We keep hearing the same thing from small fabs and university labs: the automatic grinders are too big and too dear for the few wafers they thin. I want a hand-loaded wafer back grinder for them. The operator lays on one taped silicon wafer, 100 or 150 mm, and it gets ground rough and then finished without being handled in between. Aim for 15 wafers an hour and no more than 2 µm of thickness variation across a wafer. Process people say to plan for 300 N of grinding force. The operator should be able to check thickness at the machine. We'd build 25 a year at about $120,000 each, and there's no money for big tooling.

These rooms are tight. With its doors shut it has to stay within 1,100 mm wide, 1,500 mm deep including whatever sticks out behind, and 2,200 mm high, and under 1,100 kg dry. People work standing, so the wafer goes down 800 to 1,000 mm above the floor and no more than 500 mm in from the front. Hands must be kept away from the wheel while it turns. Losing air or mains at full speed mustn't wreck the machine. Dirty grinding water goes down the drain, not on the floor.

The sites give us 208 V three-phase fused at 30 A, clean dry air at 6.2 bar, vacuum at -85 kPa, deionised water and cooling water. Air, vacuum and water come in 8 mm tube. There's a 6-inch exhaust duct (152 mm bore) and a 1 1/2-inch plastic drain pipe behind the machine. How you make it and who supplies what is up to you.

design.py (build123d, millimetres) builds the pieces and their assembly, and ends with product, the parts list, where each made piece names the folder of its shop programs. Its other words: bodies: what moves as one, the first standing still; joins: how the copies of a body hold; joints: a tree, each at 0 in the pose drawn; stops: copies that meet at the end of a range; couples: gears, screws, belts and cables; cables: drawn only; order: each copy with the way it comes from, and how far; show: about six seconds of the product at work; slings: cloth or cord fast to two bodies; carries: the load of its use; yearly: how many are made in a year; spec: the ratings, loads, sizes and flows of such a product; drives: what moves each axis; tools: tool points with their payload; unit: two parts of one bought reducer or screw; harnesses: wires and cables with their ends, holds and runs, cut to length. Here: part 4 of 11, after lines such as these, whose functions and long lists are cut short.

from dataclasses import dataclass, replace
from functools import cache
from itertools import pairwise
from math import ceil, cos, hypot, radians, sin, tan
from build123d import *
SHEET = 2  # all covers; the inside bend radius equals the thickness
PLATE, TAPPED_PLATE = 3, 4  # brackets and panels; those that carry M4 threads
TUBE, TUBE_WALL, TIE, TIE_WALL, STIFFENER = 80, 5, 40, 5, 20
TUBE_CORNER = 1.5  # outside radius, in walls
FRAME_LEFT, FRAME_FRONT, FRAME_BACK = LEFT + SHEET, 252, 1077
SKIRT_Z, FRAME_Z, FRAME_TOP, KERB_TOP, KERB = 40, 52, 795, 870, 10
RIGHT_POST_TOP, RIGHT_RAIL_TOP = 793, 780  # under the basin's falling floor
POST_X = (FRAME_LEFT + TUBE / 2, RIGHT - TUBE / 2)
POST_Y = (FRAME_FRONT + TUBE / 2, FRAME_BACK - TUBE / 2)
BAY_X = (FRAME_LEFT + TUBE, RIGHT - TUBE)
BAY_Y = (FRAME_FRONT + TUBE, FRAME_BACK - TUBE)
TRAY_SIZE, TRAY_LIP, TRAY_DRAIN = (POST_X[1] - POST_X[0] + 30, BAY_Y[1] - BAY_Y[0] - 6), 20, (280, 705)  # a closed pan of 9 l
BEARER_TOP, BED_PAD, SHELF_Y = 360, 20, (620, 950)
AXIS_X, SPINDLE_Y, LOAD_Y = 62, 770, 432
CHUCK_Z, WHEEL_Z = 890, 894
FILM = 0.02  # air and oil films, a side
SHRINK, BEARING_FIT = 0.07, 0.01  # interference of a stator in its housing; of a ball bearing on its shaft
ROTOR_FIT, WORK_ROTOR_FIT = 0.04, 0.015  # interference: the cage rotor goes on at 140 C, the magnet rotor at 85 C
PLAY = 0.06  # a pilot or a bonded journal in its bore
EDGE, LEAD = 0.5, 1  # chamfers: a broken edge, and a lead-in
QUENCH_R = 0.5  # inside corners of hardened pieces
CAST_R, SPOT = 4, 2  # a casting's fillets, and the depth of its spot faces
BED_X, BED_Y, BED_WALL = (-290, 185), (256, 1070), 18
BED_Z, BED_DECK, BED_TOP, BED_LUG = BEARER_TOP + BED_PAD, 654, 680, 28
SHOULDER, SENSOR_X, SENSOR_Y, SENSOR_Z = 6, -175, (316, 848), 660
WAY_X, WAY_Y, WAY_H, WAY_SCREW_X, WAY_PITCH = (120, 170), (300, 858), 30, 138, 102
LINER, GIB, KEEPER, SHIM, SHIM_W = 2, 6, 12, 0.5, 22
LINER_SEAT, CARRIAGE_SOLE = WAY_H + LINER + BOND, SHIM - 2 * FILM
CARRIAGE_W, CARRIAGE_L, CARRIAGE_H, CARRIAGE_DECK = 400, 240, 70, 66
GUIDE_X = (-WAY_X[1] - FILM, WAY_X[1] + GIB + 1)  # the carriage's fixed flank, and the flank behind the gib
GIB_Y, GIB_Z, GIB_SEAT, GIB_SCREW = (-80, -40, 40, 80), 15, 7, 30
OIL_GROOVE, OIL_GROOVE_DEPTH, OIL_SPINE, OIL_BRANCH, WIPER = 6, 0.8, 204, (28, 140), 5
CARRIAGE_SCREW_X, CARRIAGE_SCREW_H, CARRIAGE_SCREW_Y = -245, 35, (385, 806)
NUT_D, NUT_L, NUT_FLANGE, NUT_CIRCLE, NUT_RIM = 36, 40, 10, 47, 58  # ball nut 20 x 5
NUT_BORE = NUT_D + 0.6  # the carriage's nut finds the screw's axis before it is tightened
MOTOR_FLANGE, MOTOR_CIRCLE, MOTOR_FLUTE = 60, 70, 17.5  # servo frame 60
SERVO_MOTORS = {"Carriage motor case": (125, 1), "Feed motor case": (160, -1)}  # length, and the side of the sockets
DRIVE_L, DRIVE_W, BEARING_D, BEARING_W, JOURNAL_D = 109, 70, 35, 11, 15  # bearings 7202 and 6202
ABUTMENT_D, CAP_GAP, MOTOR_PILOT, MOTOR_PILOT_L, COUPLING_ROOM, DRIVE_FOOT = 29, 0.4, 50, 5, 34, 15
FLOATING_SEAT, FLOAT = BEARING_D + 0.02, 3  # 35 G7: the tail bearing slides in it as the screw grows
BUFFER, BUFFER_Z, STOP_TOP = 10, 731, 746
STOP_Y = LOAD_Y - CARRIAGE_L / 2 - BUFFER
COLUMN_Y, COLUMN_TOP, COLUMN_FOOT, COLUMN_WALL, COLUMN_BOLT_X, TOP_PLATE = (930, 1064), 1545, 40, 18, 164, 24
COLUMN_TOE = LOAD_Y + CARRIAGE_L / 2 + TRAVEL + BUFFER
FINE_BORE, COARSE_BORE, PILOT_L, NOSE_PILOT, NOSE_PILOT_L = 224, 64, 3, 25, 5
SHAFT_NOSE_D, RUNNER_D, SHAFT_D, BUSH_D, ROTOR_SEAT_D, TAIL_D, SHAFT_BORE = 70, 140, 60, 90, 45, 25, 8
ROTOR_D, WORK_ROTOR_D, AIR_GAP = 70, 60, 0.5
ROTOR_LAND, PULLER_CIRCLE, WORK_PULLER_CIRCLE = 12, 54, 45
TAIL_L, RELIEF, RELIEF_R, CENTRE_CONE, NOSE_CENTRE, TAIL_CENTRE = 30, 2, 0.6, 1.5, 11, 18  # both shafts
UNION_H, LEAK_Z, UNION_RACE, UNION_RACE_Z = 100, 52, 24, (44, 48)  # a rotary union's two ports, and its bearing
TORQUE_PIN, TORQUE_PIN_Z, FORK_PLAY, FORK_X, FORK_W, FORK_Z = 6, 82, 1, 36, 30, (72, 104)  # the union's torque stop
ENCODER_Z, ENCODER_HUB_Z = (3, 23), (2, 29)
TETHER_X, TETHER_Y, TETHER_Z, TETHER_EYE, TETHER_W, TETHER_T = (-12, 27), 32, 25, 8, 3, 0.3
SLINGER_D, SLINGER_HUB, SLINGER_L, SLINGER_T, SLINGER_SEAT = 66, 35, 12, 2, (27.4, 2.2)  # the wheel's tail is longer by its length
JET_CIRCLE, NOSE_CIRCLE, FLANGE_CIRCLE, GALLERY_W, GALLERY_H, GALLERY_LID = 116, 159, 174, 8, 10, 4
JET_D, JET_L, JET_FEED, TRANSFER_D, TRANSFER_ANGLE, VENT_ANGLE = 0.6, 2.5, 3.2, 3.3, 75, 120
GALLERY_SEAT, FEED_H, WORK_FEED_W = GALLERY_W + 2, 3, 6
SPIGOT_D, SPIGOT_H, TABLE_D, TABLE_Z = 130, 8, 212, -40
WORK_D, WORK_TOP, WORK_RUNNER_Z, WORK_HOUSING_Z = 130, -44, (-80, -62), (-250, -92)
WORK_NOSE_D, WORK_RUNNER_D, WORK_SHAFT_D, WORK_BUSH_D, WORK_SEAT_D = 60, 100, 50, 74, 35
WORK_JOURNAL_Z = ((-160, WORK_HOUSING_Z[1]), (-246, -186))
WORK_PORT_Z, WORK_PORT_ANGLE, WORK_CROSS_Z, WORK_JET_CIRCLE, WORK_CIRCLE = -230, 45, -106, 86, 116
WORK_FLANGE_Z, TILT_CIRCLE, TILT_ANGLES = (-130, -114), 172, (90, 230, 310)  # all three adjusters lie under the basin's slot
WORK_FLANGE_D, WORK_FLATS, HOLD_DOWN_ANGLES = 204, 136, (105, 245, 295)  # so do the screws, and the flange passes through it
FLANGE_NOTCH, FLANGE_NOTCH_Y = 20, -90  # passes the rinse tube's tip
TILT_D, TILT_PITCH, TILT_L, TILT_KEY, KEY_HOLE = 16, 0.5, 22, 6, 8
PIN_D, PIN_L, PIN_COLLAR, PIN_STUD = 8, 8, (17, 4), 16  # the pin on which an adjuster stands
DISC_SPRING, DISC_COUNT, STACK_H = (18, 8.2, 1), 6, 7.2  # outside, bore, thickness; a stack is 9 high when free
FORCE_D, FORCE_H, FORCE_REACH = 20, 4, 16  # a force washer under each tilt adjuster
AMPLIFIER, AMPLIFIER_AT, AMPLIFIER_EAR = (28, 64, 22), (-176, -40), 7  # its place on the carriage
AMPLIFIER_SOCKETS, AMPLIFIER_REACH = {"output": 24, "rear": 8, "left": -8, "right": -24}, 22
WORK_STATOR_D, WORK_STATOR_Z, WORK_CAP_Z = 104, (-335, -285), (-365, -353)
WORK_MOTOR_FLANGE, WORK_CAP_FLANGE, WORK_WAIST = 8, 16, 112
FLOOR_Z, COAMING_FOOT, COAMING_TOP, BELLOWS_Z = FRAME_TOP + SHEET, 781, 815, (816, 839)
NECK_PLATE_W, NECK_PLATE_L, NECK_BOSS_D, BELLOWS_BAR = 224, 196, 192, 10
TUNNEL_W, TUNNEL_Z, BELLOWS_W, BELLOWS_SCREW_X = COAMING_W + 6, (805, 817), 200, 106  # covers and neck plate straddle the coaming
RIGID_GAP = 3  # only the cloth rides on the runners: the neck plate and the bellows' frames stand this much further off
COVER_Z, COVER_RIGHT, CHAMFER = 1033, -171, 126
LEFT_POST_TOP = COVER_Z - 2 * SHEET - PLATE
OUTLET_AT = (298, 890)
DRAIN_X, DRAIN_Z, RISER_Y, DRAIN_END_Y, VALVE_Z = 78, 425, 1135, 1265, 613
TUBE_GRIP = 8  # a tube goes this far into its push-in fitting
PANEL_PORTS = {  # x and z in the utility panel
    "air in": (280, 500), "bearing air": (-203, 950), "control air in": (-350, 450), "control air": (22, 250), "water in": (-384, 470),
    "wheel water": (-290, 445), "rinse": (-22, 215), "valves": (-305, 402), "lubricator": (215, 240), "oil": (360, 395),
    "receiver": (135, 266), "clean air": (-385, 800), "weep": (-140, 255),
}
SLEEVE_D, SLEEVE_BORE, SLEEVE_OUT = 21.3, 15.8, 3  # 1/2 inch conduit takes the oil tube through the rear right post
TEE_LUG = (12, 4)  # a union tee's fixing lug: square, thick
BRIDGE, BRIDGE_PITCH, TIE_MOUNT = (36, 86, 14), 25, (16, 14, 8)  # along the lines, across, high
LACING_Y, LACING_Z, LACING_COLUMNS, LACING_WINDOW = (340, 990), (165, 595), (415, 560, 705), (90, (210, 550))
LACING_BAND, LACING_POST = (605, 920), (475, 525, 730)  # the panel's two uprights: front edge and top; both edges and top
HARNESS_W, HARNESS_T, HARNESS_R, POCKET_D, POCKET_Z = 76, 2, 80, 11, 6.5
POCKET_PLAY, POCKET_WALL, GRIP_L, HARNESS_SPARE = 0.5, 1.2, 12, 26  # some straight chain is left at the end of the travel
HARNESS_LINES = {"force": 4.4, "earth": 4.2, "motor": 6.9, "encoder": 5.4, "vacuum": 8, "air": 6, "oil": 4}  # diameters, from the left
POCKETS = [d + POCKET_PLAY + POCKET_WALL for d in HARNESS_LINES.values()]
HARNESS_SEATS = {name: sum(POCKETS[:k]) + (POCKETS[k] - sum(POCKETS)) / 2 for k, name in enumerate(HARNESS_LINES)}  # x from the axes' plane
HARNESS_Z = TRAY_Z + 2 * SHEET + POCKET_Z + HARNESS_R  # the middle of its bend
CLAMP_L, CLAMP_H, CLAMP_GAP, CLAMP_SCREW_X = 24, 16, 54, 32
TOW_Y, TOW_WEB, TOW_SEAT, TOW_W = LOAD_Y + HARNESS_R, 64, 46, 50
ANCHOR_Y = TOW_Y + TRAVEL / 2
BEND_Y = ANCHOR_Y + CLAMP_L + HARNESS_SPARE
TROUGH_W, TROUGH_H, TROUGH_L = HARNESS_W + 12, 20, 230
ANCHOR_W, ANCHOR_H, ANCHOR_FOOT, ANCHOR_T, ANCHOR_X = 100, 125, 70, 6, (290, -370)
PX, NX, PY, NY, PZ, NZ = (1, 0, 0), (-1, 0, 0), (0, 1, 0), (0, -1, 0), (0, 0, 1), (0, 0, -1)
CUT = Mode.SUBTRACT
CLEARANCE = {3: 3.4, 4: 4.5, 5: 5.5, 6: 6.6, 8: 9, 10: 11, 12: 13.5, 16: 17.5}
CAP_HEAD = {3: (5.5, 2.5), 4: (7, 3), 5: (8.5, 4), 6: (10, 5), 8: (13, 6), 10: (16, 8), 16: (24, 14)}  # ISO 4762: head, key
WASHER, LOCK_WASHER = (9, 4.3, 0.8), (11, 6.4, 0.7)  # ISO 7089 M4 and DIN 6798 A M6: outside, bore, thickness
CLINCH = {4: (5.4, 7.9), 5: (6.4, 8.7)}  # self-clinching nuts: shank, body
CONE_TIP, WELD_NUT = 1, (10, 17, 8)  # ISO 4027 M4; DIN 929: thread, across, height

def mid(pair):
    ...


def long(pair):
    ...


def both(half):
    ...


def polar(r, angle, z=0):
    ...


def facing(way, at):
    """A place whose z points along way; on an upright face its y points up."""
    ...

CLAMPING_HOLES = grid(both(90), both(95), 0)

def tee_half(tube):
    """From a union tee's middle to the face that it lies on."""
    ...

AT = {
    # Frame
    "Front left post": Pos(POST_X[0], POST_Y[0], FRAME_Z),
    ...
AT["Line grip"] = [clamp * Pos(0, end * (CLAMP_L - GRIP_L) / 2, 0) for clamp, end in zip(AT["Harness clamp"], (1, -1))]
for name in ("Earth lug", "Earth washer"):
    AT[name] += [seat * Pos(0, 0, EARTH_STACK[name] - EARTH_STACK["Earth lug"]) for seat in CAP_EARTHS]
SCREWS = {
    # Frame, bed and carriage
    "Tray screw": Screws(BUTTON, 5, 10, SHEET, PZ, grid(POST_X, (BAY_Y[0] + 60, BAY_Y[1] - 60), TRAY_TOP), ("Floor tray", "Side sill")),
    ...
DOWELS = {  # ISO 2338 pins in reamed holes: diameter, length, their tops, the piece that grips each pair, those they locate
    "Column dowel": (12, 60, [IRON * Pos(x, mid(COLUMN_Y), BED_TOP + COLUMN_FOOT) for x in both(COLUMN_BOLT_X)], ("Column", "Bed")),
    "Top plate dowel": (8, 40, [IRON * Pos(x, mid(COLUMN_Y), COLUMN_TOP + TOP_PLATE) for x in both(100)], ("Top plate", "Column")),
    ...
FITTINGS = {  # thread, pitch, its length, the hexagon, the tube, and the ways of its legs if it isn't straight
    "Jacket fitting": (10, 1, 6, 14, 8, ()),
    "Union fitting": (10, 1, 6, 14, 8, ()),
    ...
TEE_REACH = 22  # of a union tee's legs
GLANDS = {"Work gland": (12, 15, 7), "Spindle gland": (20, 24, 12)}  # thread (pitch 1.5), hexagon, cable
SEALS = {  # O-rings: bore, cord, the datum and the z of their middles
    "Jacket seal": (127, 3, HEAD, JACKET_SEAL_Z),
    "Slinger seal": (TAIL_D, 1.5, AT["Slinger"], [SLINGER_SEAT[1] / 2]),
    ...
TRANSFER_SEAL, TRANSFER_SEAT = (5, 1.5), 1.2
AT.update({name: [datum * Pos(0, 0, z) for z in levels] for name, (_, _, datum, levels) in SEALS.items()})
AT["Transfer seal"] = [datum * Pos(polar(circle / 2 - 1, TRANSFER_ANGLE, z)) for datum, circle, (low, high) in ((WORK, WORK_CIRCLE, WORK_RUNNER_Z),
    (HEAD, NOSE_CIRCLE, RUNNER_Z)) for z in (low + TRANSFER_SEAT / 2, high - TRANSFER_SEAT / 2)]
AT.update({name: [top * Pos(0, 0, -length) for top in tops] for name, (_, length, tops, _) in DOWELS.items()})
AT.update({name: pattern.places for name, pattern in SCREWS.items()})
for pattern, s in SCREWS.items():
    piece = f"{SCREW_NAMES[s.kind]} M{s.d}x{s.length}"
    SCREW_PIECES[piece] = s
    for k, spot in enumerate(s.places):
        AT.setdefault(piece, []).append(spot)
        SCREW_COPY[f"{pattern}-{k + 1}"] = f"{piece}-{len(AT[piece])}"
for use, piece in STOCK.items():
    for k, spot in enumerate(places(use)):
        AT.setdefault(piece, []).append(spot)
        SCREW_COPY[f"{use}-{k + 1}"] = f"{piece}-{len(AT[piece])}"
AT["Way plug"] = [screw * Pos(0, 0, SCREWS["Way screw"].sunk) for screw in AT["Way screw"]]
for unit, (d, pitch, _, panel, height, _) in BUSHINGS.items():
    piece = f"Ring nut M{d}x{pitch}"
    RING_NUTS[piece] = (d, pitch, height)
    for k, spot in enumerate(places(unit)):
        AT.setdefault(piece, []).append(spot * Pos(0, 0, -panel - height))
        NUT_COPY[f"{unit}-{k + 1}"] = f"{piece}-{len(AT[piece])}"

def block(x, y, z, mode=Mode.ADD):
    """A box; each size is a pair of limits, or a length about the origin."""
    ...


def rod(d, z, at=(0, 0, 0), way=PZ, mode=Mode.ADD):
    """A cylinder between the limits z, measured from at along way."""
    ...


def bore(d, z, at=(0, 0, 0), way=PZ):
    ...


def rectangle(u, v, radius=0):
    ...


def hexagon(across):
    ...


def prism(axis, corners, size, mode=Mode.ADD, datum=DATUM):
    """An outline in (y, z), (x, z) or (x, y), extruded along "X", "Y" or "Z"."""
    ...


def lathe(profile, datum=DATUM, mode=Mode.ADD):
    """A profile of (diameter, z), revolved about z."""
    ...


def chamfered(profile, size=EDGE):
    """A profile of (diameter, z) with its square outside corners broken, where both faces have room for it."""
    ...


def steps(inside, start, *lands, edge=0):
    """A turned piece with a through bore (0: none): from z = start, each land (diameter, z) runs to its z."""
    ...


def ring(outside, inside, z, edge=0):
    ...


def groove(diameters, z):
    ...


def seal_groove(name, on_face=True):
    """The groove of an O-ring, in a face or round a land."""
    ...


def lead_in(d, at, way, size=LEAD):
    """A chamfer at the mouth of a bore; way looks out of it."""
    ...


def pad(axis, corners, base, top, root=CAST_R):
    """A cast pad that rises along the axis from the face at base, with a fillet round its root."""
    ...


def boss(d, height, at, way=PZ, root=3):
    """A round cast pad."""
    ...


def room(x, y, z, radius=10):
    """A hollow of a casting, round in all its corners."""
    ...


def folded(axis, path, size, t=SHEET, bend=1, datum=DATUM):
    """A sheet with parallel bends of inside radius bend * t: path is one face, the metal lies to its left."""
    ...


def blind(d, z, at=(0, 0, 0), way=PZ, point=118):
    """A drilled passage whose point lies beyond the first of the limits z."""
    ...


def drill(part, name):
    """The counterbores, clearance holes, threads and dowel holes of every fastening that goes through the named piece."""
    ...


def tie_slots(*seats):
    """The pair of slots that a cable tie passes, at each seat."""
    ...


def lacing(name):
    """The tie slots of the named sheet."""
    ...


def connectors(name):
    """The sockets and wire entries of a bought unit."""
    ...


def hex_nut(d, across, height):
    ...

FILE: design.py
def make_clinch_nut(d):
    shank, body = CLINCH[d]
    with BuildPart() as part:
        steps(d, -0.9, (shank, 0), (body, 2))
    return part.part


def make_dowel(name):
    d, length = DOWELS[name][:2]
    with BuildPart() as part:
        ring(d, 0, (0, length), d / 10)
    return part.part


def make_seal(name):
    inside, cord = SEALS.get(name, TRANSFER_SEAL)[:2]
    with BuildPart() as part:
        Torus((inside + cord) / 2, cord / 2)
    return part.part


def fitting_sizes(name):
    """How high a fitting's legs branch off, and how far they reach."""
    tube, legs = FITTINGS[name][4:]
    return tube + 7 if legs else 0, 2 * tube + 8


def tube_socket(tube, reach, at, way):
    """A fitting's leg with its release collar."""
    lathe([(0, 3), (tube + 4, 3), (tube + 4, reach - 3), (tube + 1.5, reach - 3), (tube + 1.5, reach - 1), (tube + 4, reach - 1), (tube + 4, reach),
        (tube, reach), (tube, reach - TUBE_GRIP), (0, reach - TUBE_GRIP)], facing(way, at))


def make_fitting(name):
    d, _, length, across, tube, legs = FITTINGS[name]
    knee, reach = fitting_sizes(name)
    with BuildPart() as part:
        rod(d, (-length, 0))
        prism("Z", hexagon(across), (0, 5))
        if legs:
            rod(tube + 2, (5, knee))
            block(tube + 5, tube + 5, [knee + half for half in both(tube / 2 + 2.5)])
        for way in legs or [PZ]:
            tube_socket(tube, reach, (0, 0, knee), way)
            bore(tube - 2, (-tube / 2, reach), (0, 0, knee), way)
        bore(tube - 2, (-length, knee))
    return part.part


def make_union_tee(name, tube):
    half, (lug, thick) = tee_half(tube), TEE_LUG
    with BuildPart() as part:
        block(2 * half, 2 * half, 2 * half)
        block(lug, (-half, thick - half), (-half - lug, -half))
        for way in (PX, NX, PZ):
            tube_socket(tube, TEE_REACH, (0, 0, 0), way)
        bore(tube - 1.5, both(TEE_REACH), way=PX)
        bore(tube - 2, (0, TEE_REACH))
        drill(part, name)
    return part.part


def make_gland(name):
    d, across, cable = GLANDS[name]
    with BuildPart() as part:
        lathe([(0, -8), (d, -8), (d, 7), (across - 1, 7), (across - 1, 22, 2.5), (0, 22)])
        for z in ((0, 4), (7, 15)):
            prism("Z", hexagon(across), z)
        bore(cable, (-8, 22))
    return part.part


# ---------------------------------------------------------------- Frame


def frame_tube(name, length, size=TUBE, wall=TUBE_WALL, port=None):
    with BuildPart() as part:
        with BuildSketch():
            RectangleRounded(size, size, TUBE_CORNER * wall)
            RectangleRounded(size - 2 * wall, size - 2 * wall, (TUBE_CORNER - 1) * wall, mode=CUT)
        extrude(amount=length)
        if port:
            bore(SLEEVE_D + 0.2, both(size / 2), port, PY)
        drill(part, name)
    return part.part


def make_front_left_post():
    return frame_tube("Front left post", LEFT_POST_TOP - FRAME_Z)


def make_rear_left_post():
    return frame_tube("Rear left post", LEFT_POST_TOP - FRAME_Z)


def make_front_right_post():
    return frame_tube("Front right post", RIGHT_POST_TOP - FRAME_Z)


def make_rear_right_post():
    x, z = PANEL_PORTS["oil"]
    return frame_tube("Rear right post", KERB_TOP - PLATE - FRAME_Z, port=(x - POST_X[1], 0, z - FRAME_Z))


def make_cross_rail():
    return frame_tube("Cross rail", long(BAY_X))


def make_rear_sill():
    return frame_tube("Rear sill", long(BAY_X))


def make_side_sill():
    return frame_tube("Side sill", long(BAY_Y))


def make_left_top_rail():
    return frame_tube("Left top rail", long(BAY_Y))


def make_right_top_rail():
    return frame_tube("Right top rail", long(BAY_Y), TIE, TIE_WALL)


def make_front_tie():
    return frame_tube("Front tie", long(BAY_X), TIE, TIE_WALL)


def make_shelf_bearer():
    return frame_tube("Shelf bearer", COVER_RIGHT - 6 - BAY_X[0], TIE, TIE_WALL)


def make_cable_rail():
    return frame_tube("Cable rail", long(BAY_Y), TIE, TIE_WALL)


def make_lacing_panel():
    # Carries the lanes of the left bay; a hand reaches their ties through its windows
    (front, back), (low, top), (band, band_top), (*post, post_top) = LACING_Y, LACING_Z, LACING_BAND, LACING_POST
    corners = [(front, low), (back, low), (back, band_top), (band, band_top), (band, top), (post[1], top), (post[1], post_top), (post[0], post_top),
        (post[0], top), (front, top)]
    with BuildPart() as part:
        prism("X", [(*corner, 5) for corner in corners], (0, SHEET))
        for pair in zip(LACING_COLUMNS, LACING_COLUMNS[1:]):
            prism("X", rectangle([mid(pair) + half for half in both(LACING_WINDOW[0] / 2)], LACING_WINDOW[1], 10), (0, SHEET), CUT)
        lacing("Lacing panel")
    return part.part


def make_lacing_bridge():
    length, width, height = BRIDGE
    with BuildPart() as part:
        folded("Y", [(length / 2, 0), (length / 2, height), (-length / 2, height), (-length / 2, 0)], width)
        tie_slots(*(Pos(0, BRIDGE_PITCH * k, height) for k in (-1, 0, 1)))
    return part.part


def make_washer():
    outside, inside, thickness = WASHER
    with BuildPart() as part:
        ring(outside, inside, (0, thickness))
    return part.part


def make_anchor_bracket():
    with BuildPart() as part:
        folded("X", [(0, ANCHOR_H), (0, 0), (ANCHOR_FOOT, 0)], ANCHOR_W, ANCHOR_T)
        bore(CLEARANCE[12], (0, ANCHOR_T), (0, ANCHOR_FOOT - 22, 0))  # for the floor anchor
        drill(part, "Anchor bracket")
    return part.part


def make_anchor_nut():
    return hex_nut(*WELD_NUT)


def make_kerb():
    length, step, top = BAY_Y[1] - FRAME_FRONT, RIGHT_POST_TOP - RIGHT_RAIL_TOP, KERB_TOP - RIGHT_RAIL_TOP
    with BuildPart() as part:
        prism("X", [(0, step), (TUBE, step), (TUBE, 0), (length, 0), (length, top), (0, top)], (0, KERB))
        drill(part, "Kerb")
    return part.part


def make_post_cap():
    with BuildPart() as part:
        prism("Z", rectangle(TUBE, TUBE, TUBE_CORNER * TUBE_WALL), (0, PLATE))
    return part.part


def make_post_sleeve():
    with BuildPart() as part:
        ring(SLEEVE_D, SLEEVE_BORE, (0, TUBE + SHEET + 2 * SLEEVE_OUT))
    return part.part


def make_foot_plate():
    with BuildPart() as part:
        prism("Z", rectangle(TUBE, TUBE, TUBE_CORNER * TUBE_WALL), (0, FRAME_Z - SKIRT_Z))
        drill(part, "Foot plate")
    return part.part


def make_bed_pad():
    with BuildPart() as part:
        block(60, 50, (0, BED_PAD))
        drill(part, "Bed pad")
    return part.part


def make_latch_keeper():
    with BuildPart() as part:
        folded("Z", [(-30, 0), (0, 0), (0, 26)], 50)
    return part.part


def make_levelling_foot():
    with BuildPart() as part:
        lathe([(0, 0), (60, 0), (60, 8), (34, 14), (20, 14), (20, 95), (0, 95)])
        prism("Z", hexagon(24), (14, 24))
    return part.part


def make_floor_tray():
    half = TRAY_SIZE[1] / 2
    with BuildPart() as part:
        folded("X", [(-half, TRAY_LIP), (-half, 0), (half, 0), (half, TRAY_LIP)], TRAY_SIZE[0])
        bore(CLEARANCE[10], (0, SHEET), (AT["Floor tray"].inverse() * AT["Anchor nut"][2]).position)
        drill(part, "Floor tray")
    return part.part


def make_tray_end():
    with BuildPart() as part:
        block((0, SHEET), TRAY_SIZE[1], (0, TRAY_LIP))
    return part.part


def make_leak_sensor():
    with BuildPart() as part:
        prism("Z", rectangle(56, 16, 4), (0, 4))
        ring(28, 0, (0, 16), LEAD)
        drill(part, "Leak sensor")
    return part.part


# ---------------------------------------------------------------- Bed, ways and carriage


def bed_casting(stock=0):
    # A ribbed iron box, open below, with a trough for the work spindle
    wall, under, top = BED_WALL, BED_DECK - 20, BED_TOP + stock
    trough, trough_y, rib_y, hollow = 100, (335, 832), (560, 838), (BED_Z - 20, BED_DECK - 20)
    bays_y = ((BED_Y[0] + wall, rib_y[0]), (rib_y[0] + wall, rib_y[1]))
    left, heel, seat = (BED_X[0] + wall, -trough - wall), COLUMN_TOE + 24, BED_X[1] - 5
    with BuildPart() as part:
        prism("Z", rectangle(BED_X, BED_Y, 15), (BED_Z + CAST_R, BED_DECK))
        for x in (left, (trough + wall, BED_X[1] - wall)):
            for y in bays_y:
                room(x, y, hollow)
        for x in (left, (-trough, BED_X[1] - wall)):
            room(x, (rib_y[1] + wall, BED_Y[1] - wall), hollow)
        room(2 * trough, (BED_Y[0] + wall, rib_y[1]), hollow)
        prism("Z", rectangle(2 * trough - 4, trough_y, 30), (under - 12, BED_DECK), CUT)
        for side in (-1, 1):  # each way lies against a shoulder
            way_y = (WAY_Y[0], WAY_Y[1] - 6)
            pad("Z", rectangle((side * (WAY_X[0] - 14), side * (WAY_X[1] - 16)), way_y, 3), BED_DECK, top + SHOULDER)
            block((side * (WAY_X[0] + stock), side * WAY_X[1]), way_y, (top, top + SHOULDER), CUT)
        half = [(104, COLUMN_TOE + 2, 6), (104, heel, 6), (seat, heel, 10), (seat, COLUMN_Y[1], 12)]
        pad("Z", half + [(-x, y, r) for x, y, r in half[::-1]], BED_DECK, top)  # column
        pad("Z", rectangle([CARRIAGE_SCREW_X + x for x in both(40)], (CARRIAGE_SCREW_Y[0] - 22, CARRIAGE_SCREW_Y[0] + 2), 3),
            BED_DECK, top)  # tail support
        pad("Z", rectangle(64, (STOP_Y - 38, STOP_Y + 2), 3), BED_DECK, top)  # stop block
        for y in SENSOR_Y:
            pad("Z", rectangle((SENSOR_X - 8, SENSOR_X + 8), (y - 16, y + 16), 3), BED_DECK, SENSOR_Z + stock, 3)
        inner, outer = CARRIAGE_SCREW_X + 53, CARRIAGE_SCREW_X - 55  # the drive's pad overhangs on a corbel
        prism("Y", [(inner + 5, under), (inner + 5, BED_DECK), (inner, BED_DECK, CAST_R), (inner, top), (outer, top), (outer, under + 10, 8),
            (BED_X[0] + 5, under - 15)], (COLUMN_TOE - 6, CARRIAGE_SCREW_Y[1] + DRIVE_L))
        for x, side in zip(BED_X, (-1, 1)):  # feet
            lug, sole = BED_Z + BED_LUG + SPOT, BED_Z - stock
            for y in POST_Y:
                prism("Y", [(x - side * 16, sole), (x + side * 46, sole), (x + side * 46, lug, CAST_R), (x, lug, 6), (x, lug + 10),
                    (x - side * 16, lug + 10)], (y - 18, y + 18))
        for y in bays_y:  # core and sling holes
            bore(110, BED_X, (0, mid(y), 520), PX)
        prism("X", rectangle((OUTLET_AT[1] - 34, OUTLET_AT[1] + 66), (BED_Z - 20, DRAIN_Z + 75), 15),
            (BED_X[1] - wall - 12, BED_X[1]), CUT)  # ways for the drain
        prism("Y", rectangle((DRAIN_X - AXIS_X - 40, DRAIN_X - AXIS_X + 40), (BED_Z - 20, DRAIN_Z + 45), 15), (BED_Y[1] - wall, BED_Y[1]), CUT)
    return part.part


def make_bed():
    with BuildPart() as part:
        add(bed_casting())
        drill(part, "Bed")
    return part.part


def make_stop_block():
    with BuildPart() as part:
        prism("Z", rectangle(60, (-36, 0), 3), (0, STOP_TOP - BED_TOP))
        drill(part, "Stop block")
    return part.part


def make_way():
    with BuildPart() as part:
        prism("Y", rectangle((WAY_X[0] - WAY_SCREW_X, WAY_X[1] - WAY_SCREW_X), (0, WAY_H)), long(WAY_Y))
        chamfer(part.edges().filter_by(Axis.Y), LEAD)
        drill(part, "Way")
        floor = SCREWS["Way screw"].grip  # the counterbores' corners are round, so that they don't crack in the quench
        fillet(part.edges().filter_by(GeomType.CIRCLE).filter_by_position(Axis.Z, floor - 0.1, floor + 0.1).group_by(SortBy.RADIUS)[-1], QUENCH_R)
    return part.part

def make_way_plug():
    # Bonded into a screw's counterbore under the liner; it seats on the head
    with BuildPart() as part:
        ring(CAP_HEAD[8][0] + 1 - PLAY, 0, (8 - SCREWS["Way screw"].sunk, -0.1), 0.3)
    return part.part


def make_way_wiper():
    # A lip on a steel back
    with BuildPart() as part:
        prism("X", [(20, 0), (20, WIPER), (5, WIPER), (0, WIPER + 2), (0, WIPER + 1), (4, 1), (4, 0)], long(WAY_X))
        drill(part, "Way wiper")
    return part.part


def carriage_casting(stock=0):
    # A saddle over both ways, with a lug for the ball nut
    left, right, half = -CARRIAGE_W / 2, CARRIAGE_W / 2 + stock, CARRIAGE_L / 2 + stock
    sole, deck, top = CARRIAGE_SOLE - stock, CARRIAGE_DECK, CARRIAGE_H + stock
    flanks, seat, vault, span = (GUIDE_X[0] + stock, GUIDE_X[1] - stock), LINER_SEAT - stock, 40, WAY_X[0] - 6
    reach, wide = 92, 26
    with BuildPart() as part:
        prism("Y", [(left, sole), (flanks[0], sole), (flanks[0], seat), (-span, seat), (-span, vault, 6), (span, vault, 6), (span, seat),
            (flanks[1], seat), (flanks[1], sole), (right, sole), (right, deck), (left, deck)], 2 * half)
        tip, face = CARRIAGE_SCREW_X - 32, NUT_L / 2
        prism("Z", [(left + 5, -face - 10), (left, -face - 10), (left, -face, 8), (tip, -face, CAST_R), (tip, face + stock),
            (left - 12, face + stock), (left - 12, face - 6, 3), (left, face - 6, 6), (left, face + 10), (left + 5, face + 10)], (4, deck))
        for side in (-1, 1):  # pads for oil fittings and eye bolts
            pad("Z", rectangle((side * 130, side * 192), 176, 6), deck, top, 3)
        for angle in TILT_ANGLES:
            boss(22, top - deck, polar(TILT_CIRCLE / 2, angle, deck))
        bore(WORK_D + 8, (0, top))
        bore(NUT_BORE - 2 * stock, both(NUT_L), (CARRIAGE_SCREW_X, 0, CARRIAGE_SCREW_H), PY)
        prism("Z", rectangle(2 * reach, wide, 8), (0, top), CUT)  # passes the oil tube and the charge amplifier's cable
        prism("Z", rectangle((0, reach), wide, 8), (0, top), CUT, Rot(0, 0, WORK_PORT_ANGLE))  # and the spindle's air fitting
    return part.part


def make_carriage():
    with BuildPart() as part:
        add(carriage_casting())
        lead_in(NUT_BORE, (CARRIAGE_SCREW_X, NUT_L / 2, CARRIAGE_SCREW_H), PY)
        with Locations(*CLAMPING_HOLES):  # hold it on the mill
            bore(CLEARANCE[6], (0, CARRIAGE_H))
        for x in both(mid(WAY_X)):  # oil holes
            bore(5, (WAY_H, CARRIAGE_H), (x, 0, 0))
        drill(part, "Carriage")
    return part.part


def make_way_liner():
    with BuildPart() as part:
        block(long(WAY_X) - 4, CARRIAGE_L, (0, LINER))
        with BuildSketch():
            SlotCenterToCenter(OIL_SPINE, OIL_GROOVE, rotation=90)
            with GridLocations(0, OIL_BRANCH[1], 1, 2):
                SlotCenterToCenter(OIL_BRANCH[0], OIL_GROOVE)
        extrude(amount=OIL_GROOVE_DEPTH, mode=CUT)
        bore(4, (0, LINER))
    return part.part


def make_gib():
    with BuildPart() as part:
        block((0, GIB), CARRIAGE_L, (0.5, WAY_H))
        for y in GIB_Y:  # cones for the screws' tips
            lathe([(0, 0), (GIB_SEAT, 0), (0, -GIB_SEAT / 2)], facing(PX, (GIB, y, GIB_Z)), CUT)
    return part.part


def make_keeper():
    with BuildPart() as part:
        block((WAY_X[1] - 12 - CARRIAGE_W / 2, 0), CARRIAGE_L, (-KEEPER, 0))
        drill(part, "Keeper")
    return part.part


def make_keeper_shim():
    # Its thickness is chosen once the liners are bonded and scraped, and sets the keeper's play
    with BuildPart() as part:
        block((-SHIM_W, 0), CARRIAGE_L, (0, SHIM))
        drill(part, "Keeper shim")
    return part.part


def make_buffer():
    with BuildPart() as part:
        lathe([(0, -10), (6, -10), (6, 0), (16, 0), (16, BUFFER, 2), (0, BUFFER)])
    return part.part


def ball_screw(length, tail):
    """Size 20 x 5, from the shoulder at its fixed bearings."""
    with BuildPart() as part:
        steps(0, -length, (20, 0), (JOURNAL_D + BEARING_FIT, 2 * BEARING_W), (JOURNAL_D, 32), (12, 66))
        if tail:
            rod(JOURNAL_D + BEARING_FIT, (-length - tail, -length))
    return part.part


def ball_nut(name):
    with BuildPart() as part:
        steps(20.1, -NUT_L, (NUT_D - 0.04, 0), (NUT_RIM, NUT_FLANGE))
        bore(2, (0, NUT_RIM / 2), (0, 0, NUT_FLANGE / 2), PY)  # oil
        drill(part, name)
    return part.part


def drive_housing():
    """Bearing seat, coupling room with a window, and motor pilot."""
    block(DRIVE_W, DRIVE_W, (0, DRIVE_L))
    bore(BEARING_D, (0, 2 * BEARING_W))
    lead_in(BEARING_D, (0, 0, 0), NZ)
    bore(ABUTMENT_D, (0, COUPLING_ROOM))
    bore(MOTOR_PILOT - 2, (COUPLING_ROOM, DRIVE_L))
    bore(MOTOR_PILOT, (DRIVE_L - MOTOR_PILOT_L, DRIVE_L))
    lead_in(MOTOR_PILOT, (0, 0, DRIVE_L), PZ, EDGE)
    prism("Y", rectangle(30, (44, 96), 9), (0, DRIVE_W), CUT)


def servo_case(name):
    """A 60 frame with a 50 pilot; its corners are fluted for the screws."""
    length, side = SERVO_MOTORS[name]
    with BuildPart() as part:
        block(MOTOR_FLANGE, MOTOR_FLANGE, (7, length - 28))
        chamfer(part.edges().filter_by(Axis.Z), MOTOR_FLUTE)
        prism("Z", rectangle(MOTOR_FLANGE, MOTOR_FLANGE, 3), (0, 7))
        rod(56, (length - 28, length))  # encoder
        rod(49.96, (-3, 0))
        block((28 * side, 40 * side), 20, (length - 56, length - 32))
        connectors(name)
        bore(14.1, (-3, 40))
        drill(part, name)
    return part.part


def make_carriage_ball_screw():
    return ball_screw(long(CARRIAGE_SCREW_Y), 13)


def make_carriage_ball_nut():
    return ball_nut("Carriage ball nut")


def make_carriage_motor_case():
    return servo_case("Carriage motor case")


def make_carriage_motor_shaft():
    with BuildPart() as part:
        rod(14, (-30, 40))
    return part.part


def make_carriage_drive_housing():
    with BuildPart() as part:
        drive_housing()
        for side in (-1, 1):
            block((side * DRIVE_W / 2, side * 54), (-CARRIAGE_SCREW_H, DRIVE_FOOT - CARRIAGE_SCREW_H), (50, DRIVE_L))
        drill(part, "Carriage drive housing")
    return part.part


def make_bearing_cap():
    # Its land nips the outer rings, and its flange stays clear of the housing
    with BuildPart() as part:
        steps(ABUTMENT_D, -8, (60, -CAP_GAP), (BEARING_D - 0.5, 0), edge=EDGE)
        drill(part, "Bearing cap")
    return part.part


def make_screw_bearing_outer():
    with BuildPart() as part:
        ring(BEARING_D, 21.5, (0, BEARING_W))
    return part.part


def make_screw_bearing_inner():
    with BuildPart() as part:
        ring(21.4, JOURNAL_D, (0, BEARING_W))
    return part.part


def make_tail_bearing_outer():
    with BuildPart() as part:
        ring(BEARING_D, 21.5, (0, BEARING_W))
    return part.part


def make_tail_bearing_inner():
    with BuildPart() as part:
        ring(21.4, JOURNAL_D, (0, BEARING_W))
    return part.part


def make_bearing_nut():
    with BuildPart() as part:
        steps(JOURNAL_D, 0, (21, 1), (25, 8))
        with PolarLocations(12.5, 4):
            block(3, 4, (1, 8), CUT)
    return part.part


def make_coupling():
    with BuildPart() as part:
        steps(12, 0, (32, 16), (28, 30), (32, 48))
        bore(14, (18, 48))
    return part.part


def make_tail_support():
    foot = DRIVE_FOOT - CARRIAGE_SCREW_H
    with BuildPart() as part:
        prism("Z", [(-42, -CARRIAGE_SCREW_H), (42, -CARRIAGE_SCREW_H), (42, foot), (26, foot), (26, 26, 6), (-26, 26, 6), (-26, foot), (-42, foot)],
            (-20, 0))
        bore(FLOATING_SEAT, (-BEARING_W - FLOAT, 0))
        lead_in(FLOATING_SEAT, (0, 0, 0), PZ)
        bore(ABUTMENT_D, (-20, 0))
        drill(part, "Tail support")
    return part.part


# ---------------------------------------------------------------- Work spindle and chuck


def journal_air(bush_d, shaft_d, z):
    """A chamber round the bush, and two rows of eight jets into the film."""
    groove((bush_d - 5, bush_d + 1), (z[0] + 10, z[1] - 10))
    for row in (z[0] + 18, z[1] - 18):
        with PolarLocations(0, 8, 22.5):
            blind(JET_FEED, (shaft_d / 2 + JET_L, bush_d / 2), (0, 0, row), PX)
            bore(JET_D, (shaft_d / 2 - 1, bush_d / 2), (0, 0, row), PX)


def thrust_air(jets, screws, outside, face, back, level):
    """Twelve jets into a thrust film, and the drillings at that level which lead the air past the runner."""
    way = 1 if back > face else -1
    with PolarLocations(jets / 2, 12, 15):
        blind(JET_FEED, (face + JET_L * way, back))
        bore(JET_D, (face, back))
    blind(TRANSFER_D, (jets / 2 - 2, outside / 2), (0, 0, level), polar(1, TRANSFER_ANGLE))
    blind(3, (level, face), polar(screws / 2 - 1, TRANSFER_ANGLE))


def flanged_journal(name, shaft_d, bush_d, outside, jets, screws, face, back, z):
    """A journal bush with the upper or lower thrust face; the air of both films leaves by the recess between them."""
    way, end = (1, z[1]) if back > face else (-1, z[0])
    with BuildPart() as part:
        lathe(chamfered([(shaft_d + 4, face), (outside, face), (outside, back), (bush_d - PLAY, back), (bush_d - PLAY, end - 3 * way),
            (bush_d - 2, end), (shaft_d, end), (shaft_d, face + 7 * way), (shaft_d + 4, face + 7 * way)]))
        journal_air(bush_d, shaft_d, z)
        thrust_air(jets, screws, outside, face, back, face + 7 * way)
        bore(4, (0, outside / 2), (0, 0, face + 4.5 * way), polar(1, VENT_ANGLE))
        drill(part, name)
    return part.part


def plain_journal(shaft_d, bush_d, z):
    with BuildPart() as part:
        ring(bush_d - PLAY, shaft_d, z, LEAD)
        journal_air(bush_d, shaft_d, z)
    return part.part


def thrust_spacer(outside, inside, screws, z):
    """Two films thicker than the runner; the air passes through it between two O-rings."""
    ring(outside, inside, z, EDGE)
    transfer = polar(screws / 2 - 1, TRANSFER_ANGLE)
    bore(TRANSFER_D, z, transfer)
    for seat in ((z[0], z[0] + TRANSFER_SEAT), (z[1] - TRANSFER_SEAT, z[1])):
        bore(TRANSFER_SEAL[0] + 2 * TRANSFER_SEAL[1], seat, transfer)


def thrust_plate(name, nose_d, outside, jets, screws, face, back):
    """Its jets are fed from a gallery under a bonded ring; the spent air purges the gap round the shaft's nose."""
    way = 1 if back > face else -1
    with BuildPart() as part:
        lathe(chamfered([(nose_d + 0.2, face), (outside, face), (outside, back - 1.5 * way), (outside - 3, back), (nose_d + 0.2, back)]))
        groove((jets - GALLERY_W, jets + GALLERY_W), (back, back - way * GALLERY_H))
        groove((jets - GALLERY_SEAT, jets + GALLERY_SEAT), (back, back - way * GALLERY_LID))
        thrust_air(jets, screws, outside, face, back, back - 7 * way)
        drill(part, name)
    return part.part


def gallery_ring(jets, z):
    with BuildPart() as part:
        ring(jets + GALLERY_SEAT - 0.1, jets - GALLERY_SEAT + 0.1, z, 0.3)
    return part.part


def centres(nose, tail):
    """The 60 degree cones between which a shaft is ground."""
    depth = CENTRE_CONE / tan(radians(30))
    for d, z, other in ((NOSE_CENTRE, nose, tail), (TAIL_CENTRE, tail, nose)):
        lathe([(0, 0), (d, 0), (d - 2 * CENTRE_CONE, -depth), (0, -depth)], facing((0, 0, z - other), (0, 0, z)), CUT)


def relief(d, shoulder, way):
    """The grinding wheel's run-out, where a land that runs up (1) or down (-1) from a shoulder begins."""
    lathe([(d + 1, shoulder), (d - 0.8, shoulder, RELIEF_R), (d - 0.8, shoulder + way * RELIEF), (d + 1, shoulder + way * (RELIEF + 3))], mode=CUT)


def make_work_housing():
    (low, top), port = WORK_HOUSING_Z, polar(1, WORK_PORT_ANGLE)
    with BuildPart() as part:
        steps(WORK_BUSH_D, low, (WORK_D, WORK_FLANGE_Z[0]), (WORK_FLANGE_D, WORK_FLANGE_Z[1]), (WORK_D, top), edge=LEAD)
        for side in (-1, 1):
            block((side * WORK_FLATS / 2, side * WORK_FLANGE_D), WORK_FLANGE_D, WORK_FLANGE_Z, CUT)
        block(FLANGE_NOTCH, (-WORK_FLANGE_D, FLANGE_NOTCH_Y), WORK_FLANGE_Z, CUT)
        bore(FLANGE_NOTCH, WORK_FLANGE_Z, (0, FLANGE_NOTCH_Y, 0))
        groove((WORK_JET_CIRCLE - WORK_FEED_W, WORK_JET_CIRCLE + WORK_FEED_W), (top - FEED_H, top))  # feeds the thrust jets
        seal_groove("Work gallery seal")
        bore(4.2, (0, WORK_D / 2), (0, 0, WORK_PORT_Z), port)  # air to the tail journal, and by a gallery to the thrust journal
        blind(5, (WORK_PORT_Z - 4, top), polar(WORK_JET_CIRCLE / 2, WORK_PORT_ANGLE))
        bore(4.2, (0, WORK_D / 2), (0, 0, WORK_CROSS_Z), port)
        bore(5, (0, WORK_D / 2), (0, 0, mid((WORK_JOURNAL_Z[0][0], WORK_JOURNAL_Z[1][1]))), NX)  # vent
        drill(part, "Work housing")
    return part.part


def make_work_thrust_journal():
    return flanged_journal("Work thrust journal", WORK_SHAFT_D, WORK_BUSH_D, WORK_D, WORK_JET_CIRCLE, WORK_CIRCLE, WORK_RUNNER_Z[0],
        WORK_HOUSING_Z[1], WORK_JOURNAL_Z[0])


def make_work_tail_journal():
    return plain_journal(WORK_SHAFT_D, WORK_BUSH_D, WORK_JOURNAL_Z[1])


def make_work_shaft():
    # Each ground land ends in a relief
    tail, nose, journal = WORK_CAP_Z[0] - TAIL_L, TABLE_Z + NOSE_PILOT_L, WORK_SHAFT_D - 2 * FILM
    low, high = WORK_RUNNER_Z[0] + FILM, WORK_RUNNER_Z[1] - FILM
    with BuildPart() as part:
        steps(0, tail, (TAIL_D, WORK_STATOR_Z[0] - 4), (WORK_SEAT_D + WORK_ROTOR_FIT, WORK_STATOR_Z[1]), (journal, low), (WORK_RUNNER_D, high),
            (WORK_NOSE_D, TABLE_Z), (NOSE_PILOT - FILM, nose), edge=EDGE)
        relief(TAIL_D, WORK_STATOR_Z[0] - 4, -1)
        relief(WORK_SEAT_D, WORK_STATOR_Z[1], -1)
        relief(WORK_SHAFT_D, low, -1)
        relief(WORK_NOSE_D, high, 1)
        bore(SHAFT_BORE, (tail, nose))
        centres(nose, tail)
        drill(part, "Work shaft")
    return part.part


def make_work_spacer():
    with BuildPart() as part:
        thrust_spacer(WORK_D, WORK_RUNNER_D + 3, WORK_CIRCLE, WORK_RUNNER_Z)
        seal_groove("Neck seal", on_face=False)
        bore(3, (0, WORK_D / 2), (0, 0, WORK_RUNNER_Z[0] + 3.5), PX)  # vent
        drill(part, "Work spacer")
    return part.part


def make_work_thrust_plate():
    return thrust_plate("Work thrust plate", WORK_NOSE_D, WORK_D, WORK_JET_CIRCLE, WORK_CIRCLE, WORK_RUNNER_Z[1], WORK_TOP)


def make_work_gallery_ring():
    return gallery_ring(WORK_JET_CIRCLE, (WORK_TOP - GALLERY_LID, WORK_TOP))


def make_work_motor_housing():
    # Its stator is shrunk in on the bench. Its screws stand outside, in the waist, and it comes off over the rotor
    low, top, seat, pilot = WORK_CAP_Z[1], WORK_HOUSING_Z[0], WORK_STATOR_D - SHRINK, WORK_BUSH_D - PLAY
    with BuildPart() as part:
        lathe(chamfered([(seat, low), (WORK_D, low), (WORK_D, low + WORK_CAP_FLANGE), (WORK_WAIST, low + WORK_CAP_FLANGE),
            (WORK_WAIST, top - WORK_MOTOR_FLANGE), (WORK_D, top - WORK_MOTOR_FLANGE), (WORK_D, top), (pilot, top), (pilot, top + PILOT_L),
            (WORK_ROTOR_D + 4, top + PILOT_L), (WORK_ROTOR_D + 4, top - 10), (WORK_STATOR_D - 2, top - 10), (WORK_STATOR_D - 2, WORK_STATOR_Z[1]),
            (seat, WORK_STATOR_Z[1])]))
        bore(5, (0, WORK_D / 2), (0, 0, top - 16), NX)  # vent
        drill(part, "Work motor housing")
    return part.part


def stator(outside, inside, z, end_turns, slots):
    """A slotted lamination stack with the end turns of its winding."""
    with BuildPart() as part:
        ring(outside, inside, z, LEAD)
        with PolarLocations(inside / 2, slots):
            block(5, 2, z, CUT)
        for root, tip in ((z[0], z[0] - end_turns), (z[1], z[1] + end_turns)):
            lathe([(inside + 7, root), (outside - 8, root), (outside - 8, tip, 2.5), (inside + 7, tip, 6)])
    return part.part


def make_work_stator():
    return stator(WORK_STATOR_D, WORK_ROTOR_D + 2 * AIR_GAP, WORK_STATOR_Z, 13, 18)


def rotor_core(outside, seat, z):
    """It grips on a land at each end. Its four threads take balance screws, or a puller: with the rotor off, the shaft leaves by the nose."""
    ring(outside, seat, z)
    bore(seat + 1, (z[0] + ROTOR_LAND, z[1] - ROTOR_LAND))


def make_work_rotor():
    with BuildPart() as part:
        rotor_core(WORK_ROTOR_D, WORK_SEAT_D, WORK_STATOR_Z)
        with PolarLocations(WORK_ROTOR_D / 2, 16):  # gaps between the magnets
            block(6, 2, WORK_STATOR_Z, CUT)
        drill(part, "Work rotor")
    return part.part


def make_work_cap():
    with BuildPart() as part:
        steps(TAIL_D + 1, WORK_CAP_Z[0], (WORK_D, WORK_CAP_Z[1]), (WORK_STATOR_D - SHRINK - PLAY, WORK_CAP_Z[1] + PILOT_L), edge=EDGE)
        drill(part, "Work cap")
    return part.part


def make_encoder_case():
    # It rides on the shaft, clear of the cap
    with BuildPart() as part:
        ring(64, 36.1, ENCODER_Z)
        rod(TETHER_EYE + 2, (ENCODER_Z[0], TETHER_Z), (TETHER_X[0], TETHER_Y, 0))
        drill(part, "Encoder case")
    return part.part


def make_encoder_tether():
    # A tangential leaf that holds the case against turning only: it gives 0.5 N/mm along the shaft and 50 N/mm across
    with BuildPart() as part:
        with BuildSketch() as leaf:
            Rectangle(long(TETHER_X), TETHER_W)
            with GridLocations(long(TETHER_X), 0, 2, 1):
                Circle(TETHER_EYE / 2)
            fillet([corner for corner in leaf.vertices() if abs(corner.Y) > TETHER_W / 4], TETHER_W)
        extrude(amount=TETHER_T)
        drill(part, "Encoder tether")
    return part.part


def make_encoder_hub():
    with BuildPart() as part:
        ring(36, TAIL_D, ENCODER_HUB_Z)
    return part.part


def make_union_body():
    with BuildPart() as part:
        rod(44, (42, UNION_H))
        rod(TORQUE_PIN, (0, FORK_X + 10), (0, 0, TORQUE_PIN_Z), PX)
        bore(17.1, (42, 72))
        bore(UNION_RACE + 0.1, (UNION_RACE_Z[0] - FILM, UNION_RACE_Z[1] + FILM))
        bore(SHAFT_BORE, (72, UNION_H))
        bore(3, (0, 22), (0, 0, LEAK_Z), NX)  # drains what passes the seal
        drill(part, "Union body")
    return part.part


def make_union_rotor():
    with BuildPart() as part:
        steps(SHAFT_BORE, 18, (16, 30), (17, UNION_RACE_Z[0]), (UNION_RACE, UNION_RACE_Z[1]), (17, 72))
        prism("Z", hexagon(22), (30, 40))
        bore(SHAFT_BORE, (30, 40))
    return part.part


def make_slinger():
    # Throws drips from the wheel's union clear of the encoder. Two opposed screws hold it, and an O-ring seals it on the shaft
    with BuildPart() as part:
        steps(TAIL_D + 0.04, 0, (SLINGER_HUB, SLINGER_L - SLINGER_T), (SLINGER_D, SLINGER_L))
        bore(SLINGER_SEAT[0], (0, SLINGER_SEAT[1]))
        lead_in(SLINGER_SEAT[0], (0, 0, 0), NZ, 0.3)
        drill(part, "Slinger")
    return part.part


def make_union_bracket():
    # Its fork stops the union's pin and leaves it free in every other way; its tab takes the encoder's tether
    tab, slot = [TETHER_Y + half for half in both(6)], TORQUE_PIN + 2 * FORK_PLAY
    with BuildPart() as part:
        folded("Y", [(FORK_X, FORK_Z[1]), (FORK_X, 0), (FORK_X + 25, 0)], FORK_W, PLATE)
        folded("Y", [(FORK_X + PLATE, 8), (FORK_X + PLATE, TETHER_Z), (TETHER_X[1] - 5, TETHER_Z)], tab, PLATE)
        block((FORK_X, FORK_X + PLATE), (0, tab[0]), (8, TETHER_Z - 8))
        prism("X", rectangle(slot, (FORK_Z[0], FORK_Z[1] + slot), 3), (FORK_X, FORK_X + PLATE), CUT)
        drill(part, "Union bracket")
    return part.part


def make_tow_bracket():
    # Hangs from the work spindle's cap and pulls the harness
    drop = HARNESS_Z + HARNESS_R + POCKET_Z - CHUCK_Z - WORK_CAP_Z[0]
    with BuildPart() as part:
        folded("X", [(TOW_SEAT - 9, -PLATE), (TOW_WEB, -PLATE), (TOW_WEB, drop), (HARNESS_R + CLAMP_L, drop)], HARNESS_W, PLATE)
        edge = [(TOW_W / 2, 0), (TOW_W / 2, drop + 60), (HARNESS_W / 2, drop + 25), (HARNESS_W / 2, 0)]
        for side in (-1, 1):
            prism("Y", [(side * x, z) for x, z in edge], (0, HARNESS_R), CUT)
        lacing("Tow bracket")
        drill(part, "Tow bracket")
    return part.part


def make_harness_trough():
    with BuildPart() as part:
        folded("Y", [(-TROUGH_W / 2, TROUGH_H), (-TROUGH_W / 2, 0), (TROUGH_W / 2, 0), (TROUGH_W / 2, TROUGH_H)], (0, TROUGH_L))
        drill(part, "Harness trough")
    return part.part

def make_harness_sleeve():
    # Its jacket is closed, so it sheds nothing, and its hems hold the bend
    across = Plane(origin=(0, 0, -HARNESS_R), x_dir=PX, z_dir=NY)
    with BuildSketch(across) as section:
        with Locations((0, HARNESS_T / 2 - POCKET_Z)):
            Rectangle(HARNESS_W, HARNESS_T)
        with Locations((0, -POCKET_Z)):
            Rectangle(sum(POCKETS) + POCKET_WALL, POCKET_Z + POCKET_D / 2, align=(Align.CENTER, Align.MIN))
        for name, d in HARNESS_LINES.items():
            with Locations((HARNESS_SEATS[name], 0)):
                Circle((d + POCKET_PLAY) / 2, mode=CUT)
    with BuildPart() as part:
        revolve(section.sketch, Axis.X, 180)
        extrude(section.sketch, BEND_Y - ANCHOR_Y, dir=NY)
        extrude(Rot(180, 0, 0) * section.sketch, BEND_Y - TOW_Y, dir=NY)
        with Locations(*(AT["Harness sleeve"].inverse() * grip for grip in AT["Line grip"])):
            block(CLAMP_GAP, GRIP_L, (-HARNESS_T, CLAMP_H), CUT)
        drill(part, "Harness sleeve")
    return part.part


def make_line_grip():
    # The lines are pressed in through its slits; under the clamp it takes their pull
    height = POCKET_Z + POCKET_D / 2 - HARNESS_T
    with BuildPart() as part:
        block(CLAMP_GAP, GRIP_L, (-HARNESS_T, height))
        for name, d in HARNESS_LINES.items():
            with Locations((HARNESS_SEATS[name], 0, POCKET_Z - HARNESS_T)):
                bore(d, both(GRIP_L / 2), way=PY)
                block(0.5, GRIP_L, (-height, 0), CUT)
    return part.part


def make_harness_clamp():
    # Bridges the pockets, and clamps the sleeve's two hems and the line grip
    with BuildPart() as part:
        block(HARNESS_W, CLAMP_L, (0, CLAMP_H))
        block(CLAMP_GAP, CLAMP_L, (0, POCKET_Z + POCKET_D / 2 - HARNESS_T), CUT)
        drill(part, "Harness clamp")
    return part.part


def make_tilt_adjuster():
    # With the chuck in place, a hexagon key reaches it from above through the table and the neck plate.
    # The disc springs keep its thread loaded, so it has no backlash and stays set
    with BuildPart() as part:
        ring(TILT_D, 0, (0, TILT_L), EDGE)
        bore(PIN_D + 0.2, (0, PIN_L + 4))
        prism("Z", hexagon(TILT_KEY + 0.1), (0, TILT_L), CUT)
    return part.part


def make_tilt_pin():
    across, collar = PIN_COLLAR
    with BuildPart() as part:
        ring(PIN_D, 0, (-PIN_STUD, collar + PIN_L), LEAD)
        prism("Z", hexagon(across), (0, collar))
    return part.part


def make_disc_spring_stack():
    # It presses the work spindle onto an adjuster with 1 kN
    outside, inside, t = DISC_SPRING
    pitch = STACK_H / DISC_COUNT
    with BuildPart() as part:
        for k in range(DISC_COUNT):
            low, high, land = (outside, inside, -1) if k % 2 else (inside, outside, 1)
            z, top = k * pitch, (k + 1) * pitch
            lathe([(low, z), (low + land, z), (high, top - t), (high, top), (high - land, top), (low, z + t)])
    return part.part


def make_force_washer():
    # Its tilt pin preloads it; the three together weigh the grinding force
    with BuildPart() as part:
        rod(FORCE_D, (0, FORCE_H))
        block((0, FORCE_REACH), 5, (EDGE, FORCE_H - EDGE))  # cable outlet
        bore(PIN_D + 0.2, (0, FORCE_H))
    return part.part


def make_charge_amplifier():
    width, length, height = AMPLIFIER
    with BuildPart() as part:
        prism("Z", rectangle(width, length, 3), (0, height))
        chamfer(part.edges().group_by(Axis.Z)[-1], LEAD)
        prism("Z", rectangle(width, length + 4 * AMPLIFIER_EAR, 3), (0, PLATE))
        for y in AMPLIFIER_SOCKETS.values():
            rod(8, (0, AMPLIFIER_REACH), (0, y, height / 2), PX)
        drill(part, "Charge amplifier")
    return part.part


def make_neck_plate():
    # Carries the bellows' inner ends and seals on the work spindle; its boss makes a labyrinth with the table's skirt
    hem, roof = TUNNEL_Z[0] - CHUCK_Z, TUNNEL_Z[1] + RIGID_GAP - CHUCK_Z
    with BuildPart() as part:
        prism("Z", rectangle(NECK_PLATE_W, NECK_PLATE_L, 1), (hem, BELLOWS_Z[1] - CHUCK_Z))
        rod(NECK_BOSS_D, (roof, WORK_TOP))
        block(TUNNEL_W + 2 * RIGID_GAP, NECK_PLATE_L, (hem, roof), CUT)
        bore(WORK_D + 0.1, (roof, WORK_TOP))
        lead_in(WORK_D + 0.1, (0, 0, roof), NZ, 1.5)
        for angle in TILT_ANGLES:
            bore(KEY_HOLE, (roof, WORK_TOP), polar(TILT_CIRCLE / 2, angle))
        for way, point in zip(SCREWS["Neck plate screw"].way, SCREWS["Neck plate screw"].points):
            blind(CLEARANCE[6], (2, NECK_PLATE_W / 2), point, way)
        drill(part, "Neck plate")
    return part.part
